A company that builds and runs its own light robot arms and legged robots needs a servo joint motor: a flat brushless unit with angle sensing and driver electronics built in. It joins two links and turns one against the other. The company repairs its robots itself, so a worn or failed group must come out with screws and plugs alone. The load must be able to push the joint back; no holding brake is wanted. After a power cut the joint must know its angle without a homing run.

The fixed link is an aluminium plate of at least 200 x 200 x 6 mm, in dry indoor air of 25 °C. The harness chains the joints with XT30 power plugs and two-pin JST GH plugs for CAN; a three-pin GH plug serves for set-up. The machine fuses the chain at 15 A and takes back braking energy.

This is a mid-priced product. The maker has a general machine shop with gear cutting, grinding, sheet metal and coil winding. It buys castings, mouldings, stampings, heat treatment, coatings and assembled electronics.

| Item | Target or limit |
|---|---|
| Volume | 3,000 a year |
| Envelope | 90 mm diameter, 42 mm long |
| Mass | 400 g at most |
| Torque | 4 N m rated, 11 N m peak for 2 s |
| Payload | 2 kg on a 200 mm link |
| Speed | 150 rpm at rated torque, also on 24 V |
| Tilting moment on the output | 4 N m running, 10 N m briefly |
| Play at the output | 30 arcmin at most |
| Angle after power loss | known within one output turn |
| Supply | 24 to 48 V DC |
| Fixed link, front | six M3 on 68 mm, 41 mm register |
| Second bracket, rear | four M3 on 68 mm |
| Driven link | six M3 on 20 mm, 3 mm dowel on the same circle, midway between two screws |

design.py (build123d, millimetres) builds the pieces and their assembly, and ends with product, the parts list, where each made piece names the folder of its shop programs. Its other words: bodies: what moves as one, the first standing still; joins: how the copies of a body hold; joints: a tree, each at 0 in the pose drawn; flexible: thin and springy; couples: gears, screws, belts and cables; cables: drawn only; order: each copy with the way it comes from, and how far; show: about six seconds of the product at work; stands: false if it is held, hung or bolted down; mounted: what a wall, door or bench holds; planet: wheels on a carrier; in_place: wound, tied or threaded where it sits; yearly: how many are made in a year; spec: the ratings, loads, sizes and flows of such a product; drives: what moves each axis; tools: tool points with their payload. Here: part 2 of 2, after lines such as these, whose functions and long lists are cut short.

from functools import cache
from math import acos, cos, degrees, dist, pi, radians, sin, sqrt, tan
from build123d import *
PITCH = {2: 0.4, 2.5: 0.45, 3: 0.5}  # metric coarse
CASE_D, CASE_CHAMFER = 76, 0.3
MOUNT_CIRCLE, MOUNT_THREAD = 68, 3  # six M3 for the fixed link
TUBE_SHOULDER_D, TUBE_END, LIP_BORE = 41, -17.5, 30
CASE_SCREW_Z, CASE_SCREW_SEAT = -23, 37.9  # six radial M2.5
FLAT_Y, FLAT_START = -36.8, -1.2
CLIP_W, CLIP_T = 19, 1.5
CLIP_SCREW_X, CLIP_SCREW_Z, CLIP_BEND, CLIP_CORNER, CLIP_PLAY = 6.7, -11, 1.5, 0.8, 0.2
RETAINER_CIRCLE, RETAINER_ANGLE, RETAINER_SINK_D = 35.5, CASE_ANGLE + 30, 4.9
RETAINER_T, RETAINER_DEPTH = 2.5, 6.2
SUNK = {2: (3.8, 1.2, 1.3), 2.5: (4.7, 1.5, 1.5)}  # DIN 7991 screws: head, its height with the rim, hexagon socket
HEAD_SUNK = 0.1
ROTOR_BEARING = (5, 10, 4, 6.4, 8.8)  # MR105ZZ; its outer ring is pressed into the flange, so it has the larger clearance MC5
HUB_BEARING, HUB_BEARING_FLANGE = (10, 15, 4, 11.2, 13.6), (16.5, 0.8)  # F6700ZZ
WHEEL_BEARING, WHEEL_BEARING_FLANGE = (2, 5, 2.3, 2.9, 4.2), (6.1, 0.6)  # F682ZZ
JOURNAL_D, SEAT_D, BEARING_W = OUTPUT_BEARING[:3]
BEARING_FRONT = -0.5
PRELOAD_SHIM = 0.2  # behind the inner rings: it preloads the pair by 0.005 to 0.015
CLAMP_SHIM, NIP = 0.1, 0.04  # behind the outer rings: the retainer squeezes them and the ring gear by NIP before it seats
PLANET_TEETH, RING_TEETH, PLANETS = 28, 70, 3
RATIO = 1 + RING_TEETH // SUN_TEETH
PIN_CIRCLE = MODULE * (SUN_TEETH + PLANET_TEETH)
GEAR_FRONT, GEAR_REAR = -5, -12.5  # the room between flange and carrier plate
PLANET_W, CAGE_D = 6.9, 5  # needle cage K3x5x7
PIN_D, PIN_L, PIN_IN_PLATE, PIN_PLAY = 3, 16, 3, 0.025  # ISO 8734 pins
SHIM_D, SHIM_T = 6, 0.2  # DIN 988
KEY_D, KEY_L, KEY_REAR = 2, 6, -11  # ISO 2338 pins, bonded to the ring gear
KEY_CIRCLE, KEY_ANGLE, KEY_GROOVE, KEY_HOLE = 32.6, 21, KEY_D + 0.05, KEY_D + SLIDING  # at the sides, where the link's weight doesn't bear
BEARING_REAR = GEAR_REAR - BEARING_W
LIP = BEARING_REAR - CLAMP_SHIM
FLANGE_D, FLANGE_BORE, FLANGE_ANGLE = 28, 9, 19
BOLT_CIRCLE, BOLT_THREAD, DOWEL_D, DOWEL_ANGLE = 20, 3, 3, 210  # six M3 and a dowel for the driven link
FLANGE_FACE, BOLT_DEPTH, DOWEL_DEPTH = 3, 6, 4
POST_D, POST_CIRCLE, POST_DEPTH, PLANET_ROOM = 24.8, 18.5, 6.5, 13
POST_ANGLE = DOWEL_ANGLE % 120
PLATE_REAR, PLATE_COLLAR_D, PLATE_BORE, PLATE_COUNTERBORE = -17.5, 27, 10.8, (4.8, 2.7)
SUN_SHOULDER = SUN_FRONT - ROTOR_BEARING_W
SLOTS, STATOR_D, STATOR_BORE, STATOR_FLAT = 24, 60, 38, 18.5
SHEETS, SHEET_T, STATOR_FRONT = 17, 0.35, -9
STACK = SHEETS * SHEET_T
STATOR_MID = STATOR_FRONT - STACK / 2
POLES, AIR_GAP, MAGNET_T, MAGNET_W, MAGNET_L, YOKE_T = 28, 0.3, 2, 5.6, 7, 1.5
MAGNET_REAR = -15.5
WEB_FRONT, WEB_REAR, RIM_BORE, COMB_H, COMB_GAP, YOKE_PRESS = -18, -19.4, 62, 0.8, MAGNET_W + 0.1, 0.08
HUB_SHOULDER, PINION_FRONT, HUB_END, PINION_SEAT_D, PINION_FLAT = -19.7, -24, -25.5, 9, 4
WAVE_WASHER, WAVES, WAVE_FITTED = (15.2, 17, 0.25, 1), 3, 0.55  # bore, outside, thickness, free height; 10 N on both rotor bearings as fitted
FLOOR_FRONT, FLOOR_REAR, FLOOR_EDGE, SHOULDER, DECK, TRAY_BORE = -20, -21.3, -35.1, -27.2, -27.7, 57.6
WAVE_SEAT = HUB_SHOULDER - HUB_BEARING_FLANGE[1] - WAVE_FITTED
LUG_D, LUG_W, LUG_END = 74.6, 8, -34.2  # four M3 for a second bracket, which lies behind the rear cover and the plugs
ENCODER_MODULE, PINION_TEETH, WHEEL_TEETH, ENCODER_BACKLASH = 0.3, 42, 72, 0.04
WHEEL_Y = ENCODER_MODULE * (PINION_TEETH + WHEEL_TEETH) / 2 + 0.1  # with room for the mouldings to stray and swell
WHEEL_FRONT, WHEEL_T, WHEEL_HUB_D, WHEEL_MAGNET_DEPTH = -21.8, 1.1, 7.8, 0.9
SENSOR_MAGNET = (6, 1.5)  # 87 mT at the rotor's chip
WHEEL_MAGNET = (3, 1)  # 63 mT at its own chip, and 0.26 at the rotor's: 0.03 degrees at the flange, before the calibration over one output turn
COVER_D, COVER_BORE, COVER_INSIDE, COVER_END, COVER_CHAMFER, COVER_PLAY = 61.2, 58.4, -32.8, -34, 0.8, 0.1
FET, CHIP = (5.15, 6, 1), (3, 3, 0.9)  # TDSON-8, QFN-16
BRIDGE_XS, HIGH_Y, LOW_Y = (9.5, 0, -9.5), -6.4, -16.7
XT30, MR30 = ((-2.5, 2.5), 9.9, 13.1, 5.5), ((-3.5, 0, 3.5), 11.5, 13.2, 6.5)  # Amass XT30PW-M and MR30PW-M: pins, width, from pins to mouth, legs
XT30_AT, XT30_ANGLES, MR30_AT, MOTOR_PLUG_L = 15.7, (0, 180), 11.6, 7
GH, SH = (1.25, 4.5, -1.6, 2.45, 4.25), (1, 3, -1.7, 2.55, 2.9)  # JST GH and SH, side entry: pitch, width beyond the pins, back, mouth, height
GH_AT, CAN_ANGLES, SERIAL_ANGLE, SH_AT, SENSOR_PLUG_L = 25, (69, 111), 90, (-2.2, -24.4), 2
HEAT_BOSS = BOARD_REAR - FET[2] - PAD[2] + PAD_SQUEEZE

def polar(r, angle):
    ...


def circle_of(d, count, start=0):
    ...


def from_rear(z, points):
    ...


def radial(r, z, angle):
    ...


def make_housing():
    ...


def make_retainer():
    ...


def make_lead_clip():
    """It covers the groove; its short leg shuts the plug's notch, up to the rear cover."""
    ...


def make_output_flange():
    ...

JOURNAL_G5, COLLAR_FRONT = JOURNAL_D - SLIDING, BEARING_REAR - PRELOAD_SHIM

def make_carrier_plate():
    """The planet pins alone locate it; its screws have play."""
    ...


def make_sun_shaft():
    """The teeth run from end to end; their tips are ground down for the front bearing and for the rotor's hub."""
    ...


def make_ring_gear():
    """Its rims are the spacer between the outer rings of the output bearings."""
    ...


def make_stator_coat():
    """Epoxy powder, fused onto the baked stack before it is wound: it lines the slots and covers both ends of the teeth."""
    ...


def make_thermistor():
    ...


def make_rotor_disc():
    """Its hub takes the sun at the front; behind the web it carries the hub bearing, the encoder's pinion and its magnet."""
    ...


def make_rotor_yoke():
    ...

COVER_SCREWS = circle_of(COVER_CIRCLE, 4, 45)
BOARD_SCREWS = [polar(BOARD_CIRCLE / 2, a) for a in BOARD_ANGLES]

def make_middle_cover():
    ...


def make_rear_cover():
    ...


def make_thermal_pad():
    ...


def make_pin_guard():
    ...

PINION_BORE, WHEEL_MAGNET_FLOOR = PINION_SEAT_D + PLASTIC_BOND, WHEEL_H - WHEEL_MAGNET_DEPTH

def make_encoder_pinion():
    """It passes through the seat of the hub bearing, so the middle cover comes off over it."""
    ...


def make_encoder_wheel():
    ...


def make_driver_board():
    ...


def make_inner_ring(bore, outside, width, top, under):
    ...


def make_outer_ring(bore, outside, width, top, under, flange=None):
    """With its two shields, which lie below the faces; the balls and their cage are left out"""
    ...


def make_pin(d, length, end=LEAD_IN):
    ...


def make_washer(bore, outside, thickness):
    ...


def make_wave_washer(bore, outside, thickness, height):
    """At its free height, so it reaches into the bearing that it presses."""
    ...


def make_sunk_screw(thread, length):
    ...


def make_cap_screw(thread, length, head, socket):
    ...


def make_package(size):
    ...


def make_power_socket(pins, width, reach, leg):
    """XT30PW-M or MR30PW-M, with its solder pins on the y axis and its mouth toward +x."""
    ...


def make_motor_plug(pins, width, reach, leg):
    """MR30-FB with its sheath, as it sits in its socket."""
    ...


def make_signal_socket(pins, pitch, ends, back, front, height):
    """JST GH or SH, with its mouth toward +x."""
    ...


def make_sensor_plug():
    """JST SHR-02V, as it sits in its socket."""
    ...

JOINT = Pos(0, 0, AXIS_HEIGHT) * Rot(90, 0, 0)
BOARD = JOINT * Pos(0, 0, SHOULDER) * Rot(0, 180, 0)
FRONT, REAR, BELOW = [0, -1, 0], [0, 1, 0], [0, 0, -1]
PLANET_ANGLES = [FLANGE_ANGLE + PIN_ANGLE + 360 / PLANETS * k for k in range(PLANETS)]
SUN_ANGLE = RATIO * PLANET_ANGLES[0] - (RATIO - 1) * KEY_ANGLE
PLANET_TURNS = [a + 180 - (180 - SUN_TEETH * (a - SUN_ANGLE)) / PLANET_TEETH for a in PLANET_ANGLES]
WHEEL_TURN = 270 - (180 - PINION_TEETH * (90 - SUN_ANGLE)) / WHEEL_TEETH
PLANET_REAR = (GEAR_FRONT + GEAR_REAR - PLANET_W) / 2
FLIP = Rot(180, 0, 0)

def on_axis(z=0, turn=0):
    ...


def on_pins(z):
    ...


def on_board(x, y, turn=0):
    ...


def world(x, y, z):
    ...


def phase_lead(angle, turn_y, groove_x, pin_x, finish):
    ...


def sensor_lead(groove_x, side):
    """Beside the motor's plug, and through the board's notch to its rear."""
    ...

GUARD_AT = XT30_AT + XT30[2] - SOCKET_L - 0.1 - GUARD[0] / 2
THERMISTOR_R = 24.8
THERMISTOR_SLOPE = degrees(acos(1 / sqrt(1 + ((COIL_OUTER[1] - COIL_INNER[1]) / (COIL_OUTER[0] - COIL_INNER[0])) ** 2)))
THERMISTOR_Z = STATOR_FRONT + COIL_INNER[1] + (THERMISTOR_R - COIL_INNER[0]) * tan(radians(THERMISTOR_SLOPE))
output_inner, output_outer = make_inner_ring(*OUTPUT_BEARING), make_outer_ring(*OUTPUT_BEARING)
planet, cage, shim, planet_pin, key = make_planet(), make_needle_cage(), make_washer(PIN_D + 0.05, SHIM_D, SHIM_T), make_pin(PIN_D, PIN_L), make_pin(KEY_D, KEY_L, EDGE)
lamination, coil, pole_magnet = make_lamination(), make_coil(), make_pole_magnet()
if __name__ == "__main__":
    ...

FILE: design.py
    retainer_screw, cover_screw, case_screw, clip_screw = make_sunk_screw(2.5, 8), make_sunk_screw(2.5, 10), make_sunk_screw(2.5, 6), make_sunk_screw(2, 4)
    carrier_screw, board_screw = make_cap_screw(2.5, 8, 4.5, 2), make_cap_screw(2, 5, 3.8, 1.5)
    pad, guard, transistor, sensor, power_socket, can_socket = make_thermal_pad(), make_pin_guard(), make_package(FET), make_package(CHIP), make_power_socket(*XT30), make_signal_socket(2, *GH)
    wheel_place = JOINT * Pos(0, WHEEL_Y, WHEEL_FRONT) * Rot(0, 0, WHEEL_TURN) * FLIP
    motor_socket_place = JOINT * Pos(0, -MR30_AT, SHOULDER) * Rot(0, 0, 270)
    clip_place = JOINT * Location((0, FLAT_Y, CLIP_SCREW_Z), (90, 0, 0))
    assembly = Compound(children=[
        JOINT * make_housing(),  # Housing-1
        on_axis(0, RETAINER_ANGLE) * make_retainer(),  # Retainer-1
        *[JOINT * Pos(x, y, RETAINER_T - HEAD_SUNK) * retainer_screw for x, y in circle_of(RETAINER_CIRCLE, 6, RETAINER_ANGLE)],  # Retainer screw
        *[on_axis(z) * output_outer for z in (BEARING_FRONT - BEARING_W, BEARING_REAR)],  # Output bearing outer ring
        *[on_axis(z) * output_inner for z in (BEARING_FRONT - BEARING_W, BEARING_REAR)],  # Output bearing inner ring
        on_axis(LIP) * make_washer(LIP_BORE, SEAT_D - 0.05, CLAMP_SHIM),  # Clamp shim-1
        on_axis(GEAR_REAR, KEY_ANGLE) * make_ring_gear(),  # Ring gear-1
        *[JOINT * Pos(x, y, KEY_REAR) * key for x, y in circle_of(KEY_CIRCLE, 2, KEY_ANGLE)],  # Key pin
        on_axis(0, FLANGE_ANGLE) * make_output_flange(),  # Output flange-1
        on_axis(0, FLANGE_ANGLE) * make_carrier_plate(),  # Carrier plate-1
        on_axis(COLLAR_FRONT) * make_washer(JOURNAL_D + 0.05, PLATE_COLLAR_D, PRELOAD_SHIM),  # Preload shim-1
        *[JOINT * place * carrier_screw for place in from_rear(PLATE_REAR + PLATE_COUNTERBORE[1], circle_of(POST_CIRCLE, PLANETS, FLANGE_ANGLE + POST_ANGLE))],  # Carrier screw
        *[place * planet_pin for place in on_pins(GEAR_REAR - PIN_IN_PLATE)],  # Planet pin
        *[place * shim for z in (GEAR_FRONT - SHIM_T, GEAR_REAR) for place in on_pins(z)],  # Shim washer
        *[place * cage for place in on_pins(PLANET_REAR)],  # Needle cage
        *[place * Rot(0, 0, turn) * planet for place, turn in zip(on_pins(PLANET_REAR), PLANET_TURNS)],  # Planet gear
        on_axis(SUN_SHOULDER) * make_outer_ring(*ROTOR_BEARING),  # Rotor bearing outer ring-1
        on_axis(SUN_SHOULDER) * make_inner_ring(*ROTOR_BEARING),  # Rotor bearing inner ring-1
        on_axis(HUB_SHOULDER) * FLIP * make_outer_ring(*HUB_BEARING, HUB_BEARING_FLANGE),  # Hub bearing outer ring-1
        on_axis(HUB_SHOULDER) * FLIP * make_inner_ring(*HUB_BEARING),  # Hub bearing inner ring-1
        on_axis(WAVE_SEAT) * make_wave_washer(*WAVE_WASHER),  # Wave washer-1
        on_axis(0, SUN_ANGLE) * make_sun_shaft(),  # Sun gear shaft-1
        on_axis(0, SUN_ANGLE) * make_rotor_disc(),  # Rotor disc-1
        on_axis(WEB_FRONT) * make_rotor_yoke(),  # Rotor yoke-1
        *[on_axis(MAGNET_REAR, SUN_ANGLE + 360 / POLES * k) * pole_magnet for k in range(POLES)],  # Rotor magnet
        *[on_axis(STATOR_FRONT - SHEET_T * (k + 1)) * lamination for k in range(SHEETS)],  # Stator lamination
        on_axis(STATOR_FRONT - STACK) * make_stator_coat(),  # Stator coat-1
        *[on_axis(STATOR_MID, 270 + 360 / SLOTS * k) * coil for k in range(SLOTS)],  # Stator coil
        on_axis(THERMISTOR_Z, 270) * Pos(THERMISTOR_R, 0, 0) * Rot(0, -THERMISTOR_SLOPE, 0) * make_thermistor(),  # Thermistor-1
        JOINT * make_middle_cover(),  # Middle cover-1
        *[JOINT * radial(CASE_SCREW_SEAT, CASE_SCREW_Z, 60 * k) * case_screw for k in range(6)],  # Case screw
        on_axis(PINION_FRONT, SUN_ANGLE) * FLIP * make_encoder_pinion(),  # Encoder pinion-1
        wheel_place * make_encoder_wheel(),  # Encoder wheel-1
        wheel_place * make_outer_ring(*WHEEL_BEARING, WHEEL_BEARING_FLANGE),  # Wheel bearing outer ring-1
        wheel_place * make_inner_ring(*WHEEL_BEARING),  # Wheel bearing inner ring-1
        on_axis(HUB_END) * make_pin(*SENSOR_MAGNET, 0.15),  # Encoder magnet-1
        wheel_place * Pos(0, 0, WHEEL_MAGNET_FLOOR) * make_pin(*WHEEL_MAGNET, 0.15),  # Wheel magnet-1
        BOARD * make_driver_board(),  # Driver board-1
        *[JOINT * Pos(0, y, SHOULDER) * sensor for y in (0, WHEEL_Y)],  # Encoder chip
        *[on_board(x, y) * transistor for x in BRIDGE_XS for y in (HIGH_Y, LOW_Y)],  # Transistor
        *[on_board(*polar(XT30_AT, a), a) * power_socket for a in XT30_ANGLES],  # Power socket
        *[on_board(*polar(GH_AT, a), a) * can_socket for a in CAN_ANGLES],  # CAN socket
        on_board(*polar(GH_AT, SERIAL_ANGLE), SERIAL_ANGLE) * make_signal_socket(3, *GH),  # Serial socket-1
        motor_socket_place * make_power_socket(*MR30),  # Motor socket-1
        motor_socket_place * make_motor_plug(*MR30),  # Motor plug-1
        on_board(*SH_AT) * make_signal_socket(2, *SH),  # Thermistor socket-1
        on_board(*SH_AT) * make_sensor_plug(),  # Thermistor plug-1
        *[on_board(x, y) * board_screw for x, y in BOARD_SCREWS],  # Board screw
        *[JOINT * Pos(0, y, HEAT_BOSS) * pad for y in (HIGH_Y, LOW_Y)],  # Thermal pad
        *[JOINT * Pos(*polar(GUARD_AT, a), COVER_INSIDE) * guard for a in XT30_ANGLES],  # Pin guard
        JOINT * make_rear_cover(),  # Rear cover-1
        *[JOINT * place * cover_screw for place in from_rear(COVER_END + HEAD_SUNK, COVER_SCREWS)],  # Cover screw
        clip_place * make_lead_clip(),  # Lead clip-1
        *[clip_place * Pos(x, 0, CLIP_T) * clip_screw for x in (-CLIP_SCREW_X, CLIP_SCREW_X)],  # Clip screw
    ])


def copies(name, last, first=1):
    return [f"{name}-{k}" for k in range(first, last + 1)]


def made(folder, material, finish):
    return {"folder": folder, "material": material, "finish": finish}


def bought(name, material, finish, grams):
    return {"bought": name, "material": material, "finish": finish, "grams": grams}


def sunk_screw(thread, length, grams):
    threads = [{"male": True, "d": thread, "pitch": PITCH[thread], "from": [0, 0, -SUNK[thread][1]], "to": [0, 0, -length]}]
    return {**bought(f"countersunk socket screw DIN 7991 M{thread}x{length}, with locking patch", "steel", "blackened steel", grams), "threads": threads}


def bearing(name, k=1):
    return [f"{name} bearing outer ring-{k}", f"{name} bearing inner ring-{k}"]


def put(names, way, travel=25):
    return {"put": [names] if isinstance(names, str) else names, "from": way, "travel": travel}


BLACK = "black anodised"
CENTRE = world(0, 0, 0)
LAMINATIONS, COILS, MAGNETS, KEYS = copies("Stator lamination", SHEETS), copies("Stator coil", SLOTS), copies("Rotor magnet", POLES), copies("Key pin", 2)
IN_COVER = [*copies("Thermal pad", 2), *copies("Pin guard", 2)]
ON_BOARD_FRONT = [*copies("Encoder chip", 2), "Motor socket-1"]
ON_BOARD_REAR = [*copies("Transistor", 6), *copies("Power socket", 2), *copies("CAN socket", 2), "Serial socket-1", "Thermistor socket-1"]

product = {
    "name": "Joint motor",
    "yearly": 3000,
    "pieces": {
        "Housing": made("housing", "aluminium 6061-T6", BLACK),
        "Retainer": made("retainer", "aluminium 6061-T6", BLACK),
        "Middle cover": made("middle_cover", "aluminium 6061-T6", BLACK),
        "Rear cover": made("rear_cover", "aluminium 6061-T6", BLACK),
        "Lead clip": made("lead_clip", "aluminium 5052-H32", "aluminium"),
        "Output flange": made("output_flange", "aluminium 7075-T6", "aluminium"),
        "Carrier plate": made("carrier_plate", "aluminium 7075-T6", "aluminium"),
        "Sun gear shaft": made("sun_shaft", "case-hardening steel 16MnCr5", "steel"),
        "Planet gear": made("planet", "case-hardening steel 16MnCr5", "steel"),
        "Ring gear": made("ring_gear", "alloy steel 42CrMo4", "steel"),
        "Stator lamination": made("lamination", "electrical steel M270-35A", "steel"),  # insulated by its bonding varnish
        "Rotor disc": made("rotor_disc", "aluminium 7075-T6", "aluminium"),
        "Rotor yoke": made("rotor_yoke", "mild steel S235", "zinc steel"),
        "Encoder pinion": made("encoder_pinion", "PA6", "white plastic"),
        "Encoder wheel": made("encoder_wheel", "PA6", "white plastic"),
        "Driver board": made("driver_board", "FR4", "green"),
        "Thermal pad": made("thermal_pad", "silicone", "#7f9fc0 plastic"),
        "Pin guard": made("pin_guard", "PET", "black plastic"),
        "Stator coat": bought("insulating epoxy resin powder, class F, fused on 0.15 thick", "epoxy resin", "#2f7d4f plastic", 0.9),
        "Stator coil": bought("motor winding, 32 turns of enamelled copper wire 0.475 mm, class H", "copper", "copper", 1.2),  # the wire is bought and wound on the stack
        "Rotor magnet": bought("motor arc magnet N45SH 5.6 x 7 x 2", "neodymium", "nickel", 0.58),
        "Encoder magnet": bought("diametric magnet N35SH 6 x 1.5", "neodymium", "nickel", 0.32),
        "Wheel magnet": bought("diametric magnet N35SH 3 x 1", "neodymium", "nickel", 0.05),
        "Thermistor": bought("glass bead thermistor NTC 10k", "glass", "#b5542a plastic", 0.05),
        "Output bearing outer ring": bought("ball bearing 6705ZZ 25x32x4", "steel", "steel", 4.5),
        "Output bearing inner ring": bought("ball bearing 6705ZZ 25x32x4", "steel", "steel", 2.6),
        "Rotor bearing outer ring": bought("ball bearing MR105ZZ 5x10x4, radial clearance MC5", "steel", "steel", 0.9),
        "Rotor bearing inner ring": bought("ball bearing MR105ZZ 5x10x4, radial clearance MC5", "steel", "steel", 0.35),
        "Hub bearing outer ring": bought("flanged ball bearing F6700ZZ 10x15x4", "steel", "steel", 1.5),
        "Hub bearing inner ring": bought("flanged ball bearing F6700ZZ 10x15x4", "steel", "steel", 0.6),
        "Wheel bearing outer ring": bought("flanged ball bearing F682ZZ 2x5x2.3", "steel", "steel", 0.2),
        "Wheel bearing inner ring": bought("flanged ball bearing F682ZZ 2x5x2.3", "steel", "steel", 0.05),
        "Needle cage": bought("needle roller bearing cage K3x5x7", "steel", "steel", 0.3),
        "Planet pin": bought("hardened dowel pin ISO 8734 3x16", "steel", "steel", 0.88),
        "Key pin": {"bought": "ISO2338 2x6"},
        "Shim washer": bought("hardened shim washer DIN 988 3x6x0.2", "steel", "steel", 0.03),
        "Preload shim": bought("precision shim ring 25x27x0.2, one of a set from 0.1 to 0.5 in steps of 0.01", "steel", "steel", 0.13),
        "Clamp shim": bought("precision shim ring 30x32x0.1, one of a set from 0.1 to 0.4", "steel", "steel", 0.07),
        "Wave washer": {**bought("wave washer 15.2x17x0.25, three waves, free height 1.0", "spring steel", "blackened steel", 0.09), "flexible": True},
        "Retainer screw": sunk_screw(2.5, 8, 0.3),
        "Carrier screw": {"bought": "ISO4762 M2.5x8"},  # set with thread locker
        "Cover screw": sunk_screw(2.5, 10, 0.36),
        "Case screw": sunk_screw(2.5, 6, 0.24),
        "Clip screw": sunk_screw(2, 4, 0.1),
        "Board screw": {"bought": "ISO4762 M2x5"},  # set with thread locker
        "Transistor": bought("MOSFET BSC070N10NS5 100 V 80 A", "epoxy", "black plastic", 0.1),
        "Encoder chip": bought("magnetic angle encoder chip MA732, 14 bit", "epoxy", "black plastic", 0.02),  # the rotor's filter is set to 370 Hz: under 1 electrical degree of lag at peak torque
        "Power socket": bought("power socket XT30PW-M 500 V 15 A", "PA6", "#e8b400 plastic", 1.3),
        "CAN socket": bought("socket JST GH SM02B-GHS-TB, 2 pins", "PA6", "#ece6d6 plastic", 0.1),
        "Serial socket": bought("socket JST GH SM03B-GHS-TB, 3 pins", "PA6", "#ece6d6 plastic", 0.12),
        "Motor socket": bought("motor socket MR30PW-M, 3 pins, 15 A, 30 A at peak", "PA6", "#e8b400 plastic", 1.7),
        "Motor plug": bought("motor plug MR30-FB, 3 pins, 15 A, 30 A at peak", "PA6", "#e8b400 plastic", 1.5),
        "Thermistor socket": bought("socket JST SH SM02B-SRSS-TB, 2 pins", "PA6", "#ece6d6 plastic", 0.06),
        "Thermistor plug": bought("plug JST SH SHR-02V-S, 2 pins", "PA6", "#ece6d6 plastic", 0.03),
    },
    "bodies": {
        "case": ["Housing-1"],
        "output": ["Output flange-1", "Carrier plate-1", "Preload shim-1", *copies("Carrier screw", 3), *copies("Planet pin", 3), *copies("Shim washer", 6),
                   *copies("Output bearing inner ring", 2), "Rotor bearing outer ring-1"],
        "rotor": ["Sun gear shaft-1", "Rotor disc-1", "Rotor yoke-1", "Encoder pinion-1", "Encoder magnet-1", *MAGNETS, "Rotor bearing inner ring-1", "Hub bearing inner ring-1"],
        **{f"planet {k}": [f"Planet gear-{k}", f"Needle cage-{k}"] for k in (1, 2, 3)},
        "encoder wheel": ["Encoder wheel-1", "Wheel magnet-1", "Wheel bearing outer ring-1"],
    },
    "joins": [
        *[[key, "Ring gear-1", "glue"] for key in KEYS],
        *[[pin, "Output flange-1", "press"] for pin in copies("Planet pin", 3)],
        ["Output bearing inner ring-1", "Output flange-1", "press"],
        ["Rotor bearing outer ring-1", "Output flange-1", "press"],
        ["Rotor bearing inner ring-1", "Sun gear shaft-1", "press"],  # a sliding fit: the wave washer presses the sun's shoulder against the ring
        ["Sun gear shaft-1", "Rotor disc-1", "press"],
        ["Hub bearing inner ring-1", "Rotor disc-1", "press"],
        ["Rotor yoke-1", "Rotor disc-1", "press"],
        *[[magnet, "Rotor yoke-1", "glue"] for magnet in MAGNETS],
        *[[sheet, before, "glue"] for sheet, before in zip(LAMINATIONS, ["Housing-1", *LAMINATIONS])],  # the baked stack is bonded to the tube over its whole length
        ["Stator coat-1", LAMINATIONS[0], "glue"],
        *[[coil, "Stator coat-1", "glue"] for coil in COILS],  # by their varnish
        ["Thermistor-1", "Stator coil-1", "glue"],
        ["Encoder pinion-1", "Rotor disc-1", "glue"],
        ["Encoder magnet-1", "Rotor disc-1", "glue"],
        ["Wheel magnet-1", "Encoder wheel-1", "glue"],
        ["Wheel bearing outer ring-1", "Encoder wheel-1", "glue"],
        ["Wheel bearing inner ring-1", "Middle cover-1", "glue"],
        *[[name, "Rear cover-1", "glue"] for name in IN_COVER],  # by their self-adhesive backs
        *[[part, "Driver board-1", "solder"] for part in (*ON_BOARD_REAR, *ON_BOARD_FRONT)],
        *[[f"{name} plug-1", f"{name} socket-1", "press"] for name in ("Motor", "Thermistor")],  # gripped by their contacts
    ],
    "joints": [
        {"name": "output", "type": "hinge", "on": "case", "moves": "output", "at": CENTRE, "axis": FRONT},
        {"name": "rotor", "type": "hinge", "on": "output", "moves": "rotor", "at": CENTRE, "axis": FRONT},
        *[{"name": f"planet {k}", "type": "hinge", "on": "output", "moves": f"planet {k}", "at": world(*polar(PIN_CIRCLE / 2, a), PLANET_REAR + PLANET_W / 2), "axis": FRONT} for k, a in enumerate(PLANET_ANGLES, 1)],
        {"name": "encoder wheel", "type": "hinge", "on": "case", "moves": "encoder wheel", "at": world(0, WHEEL_Y, WHEEL_FRONT), "axis": FRONT},
    ],
    # Every joint is endless. The rotor and the planets are measured from the carrier: the rotor turns 5 + 1 times for one turn of the output
    "couples": [
        *[{"follows": f"planet {k}", "drive": "output", "ratio": -RING_TEETH / PLANET_TEETH, "between": [f"Planet gear-{k}", "Ring gear-1"], "planet": True} for k in (1, 2, 3)],
        {"follows": "rotor", "drive": "output", "ratio": RATIO - 1, "between": ["Sun gear shaft-1", "Planet gear-1"], "planet": True},
        {"follows": "encoder wheel", "drive": "output", "ratio": -RATIO * PINION_TEETH / WHEEL_TEETH, "between": ["Encoder wheel-1", "Encoder pinion-1"]},
    ],
    # Rated torque loses 28 W in the winding. It holds for good on an aluminium link or plate of 200 x 200 x 6 in air of 25 C (winding 86 C, case 58 C).
    # The bare unit in still air holds it for 6 minutes from cold, and 2.4 N m for good; peak torque lasts 3 seconds.
    # From 100 C in the winding or on the board the driver warns over CAN and lowers the current; it cuts out at 120 C.
    "drives": [{"joint": "output", "by": ["Stator coil-1", "Rotor magnet-1"], "rated": 4, "peak": 11, "speed": 900, "brake": False}],
    # The payload is what the rated torque holds on a link of 200 mm; the link is the user's, so it stands at the flange
    "tools": [{"on": "Output flange-1", "at": world(0, 0, FLANGE_FACE), "payload_kg": 2}],
    # Supply rails
    #   VBUS  24 to 48 V, 7.5 A, from either XT30 socket (the other feeds the next joint; the machine fuses the chain at 15 A): the bridge and its gate driver
    #         A 5.0SMDJ48A at each socket clamps a hot plug at 77 V or less: the gate driver bears 80, all else 100
    #         The supply takes the braking energy; if it can't, the bridge stops feeding back at 52 V and brakes in the winding
    #   +5V   0.15 A, from the board's step-down converter: feeds the regulator
    #   +3V3  0.15 A, from the board's regulator: processor, CAN transceiver, both encoder chips, thermistors, lamp
    # Motor phases U, V, W (5.1 A rated, 16 A at peak): half bridges Q1 to Q6, by three PTFE leads of 0.5 mm2 and the keyed MR30 plug
    # Eight coils a phase in series, in star: 0.57 ohm; the links between the coils are left out
    # At the flange, after a gear of 95 %: 0.78 N m an ampere, and 11.1 N m at 16 A with saturated teeth and magnets at 80 C
    # Winding thermistor: an input of the processor, by two leads of 0.08 mm2 and the keyed SH plug
    # With the clip off, the leads lift out of their groove, which is the slack for both plugs
    # Encoders: on the board, read over SPI. There is no brake or fan; the machine's stop button cuts VBUS.
    "cables": [
        sensor_lead(-1.1, -1),
        sensor_lead(-0.35, 1),
        phase_lead(272, None, 0.85, MR30[0][0], "red plastic"),
        phase_lead(285, -27, 2.35, MR30[0][1], "yellow plastic"),
        phase_lead(315, -28.5, 3.85, MR30[0][2], "black plastic"),
    ],
    # Gear stage, rotor, middle cover and board each come out again as a unit, with no bond to break
    "order": [
        {"put": ["Housing-1"]},
        {"group": "stator", "steps": [
            {"put": LAMINATIONS[:1]},
            *[put(sheet, REAR, 10) for sheet in LAMINATIONS[1:]],
            {"put": ["Stator coat-1"], "in_place": "poured"},
            *[{"put": [coil], "in_place": "wound"} for coil in COILS],
            put("Thermistor-1", FRONT, 10)]},
        put("@stator", REAR),  # its leads go out through the tunnel as one bundle, and get their plugs outside the case
        # The gear stage is closed and preloaded on the bench. The press takes up some of the front bearing's play, so the shims are picked after it
        {"group": "flange", "steps": [{"put": ["Output flange-1"]}, put(bearing("Rotor"), REAR), put(bearing("Output"), REAR), put(copies("Planet pin", 3), REAR)]},
        {"group": "ring", "steps": [{"put": ["Ring gear-1"]}, put(KEYS, FRONT)]},
        {"group": "plate", "steps": [{"put": ["Carrier plate-1"]}, put("Preload shim-1", FRONT), put(bearing("Output", 2), FRONT)]},
        {"group": "gear stage", "steps": [
            {"put": ["@flange"]},
            put(copies("Shim washer", 3), REAR),
            put("@ring", REAR),
            put(copies("Needle cage", 3), REAR),
            put(copies("Planet gear", 3), REAR),
            put(copies("Shim washer", 6, 4), REAR),
            put("@plate", REAR),
            put(copies("Carrier screw", 3), REAR)]},
        put("Clamp shim-1", FRONT),
        put("@gear stage", FRONT, 35),
        put("Retainer-1", FRONT),
        put(copies("Retainer screw", 6), FRONT),
        # The rotor is pressed together and balanced on the bench, then held by its hub bearing and lowered on a guide pin through the front bearing.
        # The planets centre the sun from 9.7 mm before its place, and the magnets reach the stator at 6.5; the journal slides into the inner ring over the last 4
        {"group": "rotor", "steps": [
            {"put": ["Rotor disc-1"]},
            put("Sun gear shaft-1", FRONT),
            put("Rotor yoke-1", FRONT),
            put(MAGNETS, FRONT),
            put(bearing("Hub"), REAR),
            put("Encoder pinion-1", REAR),
            put("Encoder magnet-1", REAR)]},
        put("@rotor", REAR, 35),
        put("Wave washer-1", REAR),
        put("Middle cover-1", REAR),
        *[put(f"Case screw-{k + 1}", [cos(k * pi / 3), 0, sin(k * pi / 3)], 12) for k in range(6)],
        {"group": "wheel", "steps": [{"put": ["Encoder wheel-1"]}, put(bearing("Wheel"), FRONT), put("Wheel magnet-1", REAR)]},
        put("@wheel", REAR),
        {"group": "driver", "steps": [{"put": ["Driver board-1"]}, put(ON_BOARD_FRONT, FRONT), put(ON_BOARD_REAR, REAR)]},
        put("@driver", REAR),
        put(copies("Board screw", 4), REAR),
        put("Motor plug-1", BELOW, 22),
        {"put": ["Thermistor plug-1"], "path": [[-4, 0, 0], [0, 15, 0]]},
        {"group": "lid", "steps": [{"put": ["Rear cover-1"]}, put(IN_COVER, FRONT)]},
        put("@lid", REAR),
        put(copies("Cover screw", 4), REAR),
        put("Lead clip-1", BELOW, 12),
        put(copies("Clip screw", 2), BELOW, 10),
    ],
    "show": [
        {"move": {"output": 90}, "seconds": 1},
        {"move": {"output": -90}, "seconds": 1.5},
        {"move": {"output": 0}, "seconds": 1},
        {"move": {"output": 360}, "seconds": 2.5, "steady": True},
    ],
    "stands": False,
    "mounted": ["Housing-1"],
    "spec": {
        "size": [CASE_D, FLANGE_FACE - LUG_END, CASE_D], "grams": 335, "volts": 48, "watts": 180,
        "mates": [["Housing-1", f"PCD {MOUNT_CIRCLE}"], ["Middle cover-1", f"PCD {MOUNT_CIRCLE}"], ["Output flange-1", f"PCD {BOLT_CIRCLE}"]],
        "loads": [{"joint": "output", "newton_metres": 11}],
    },
}
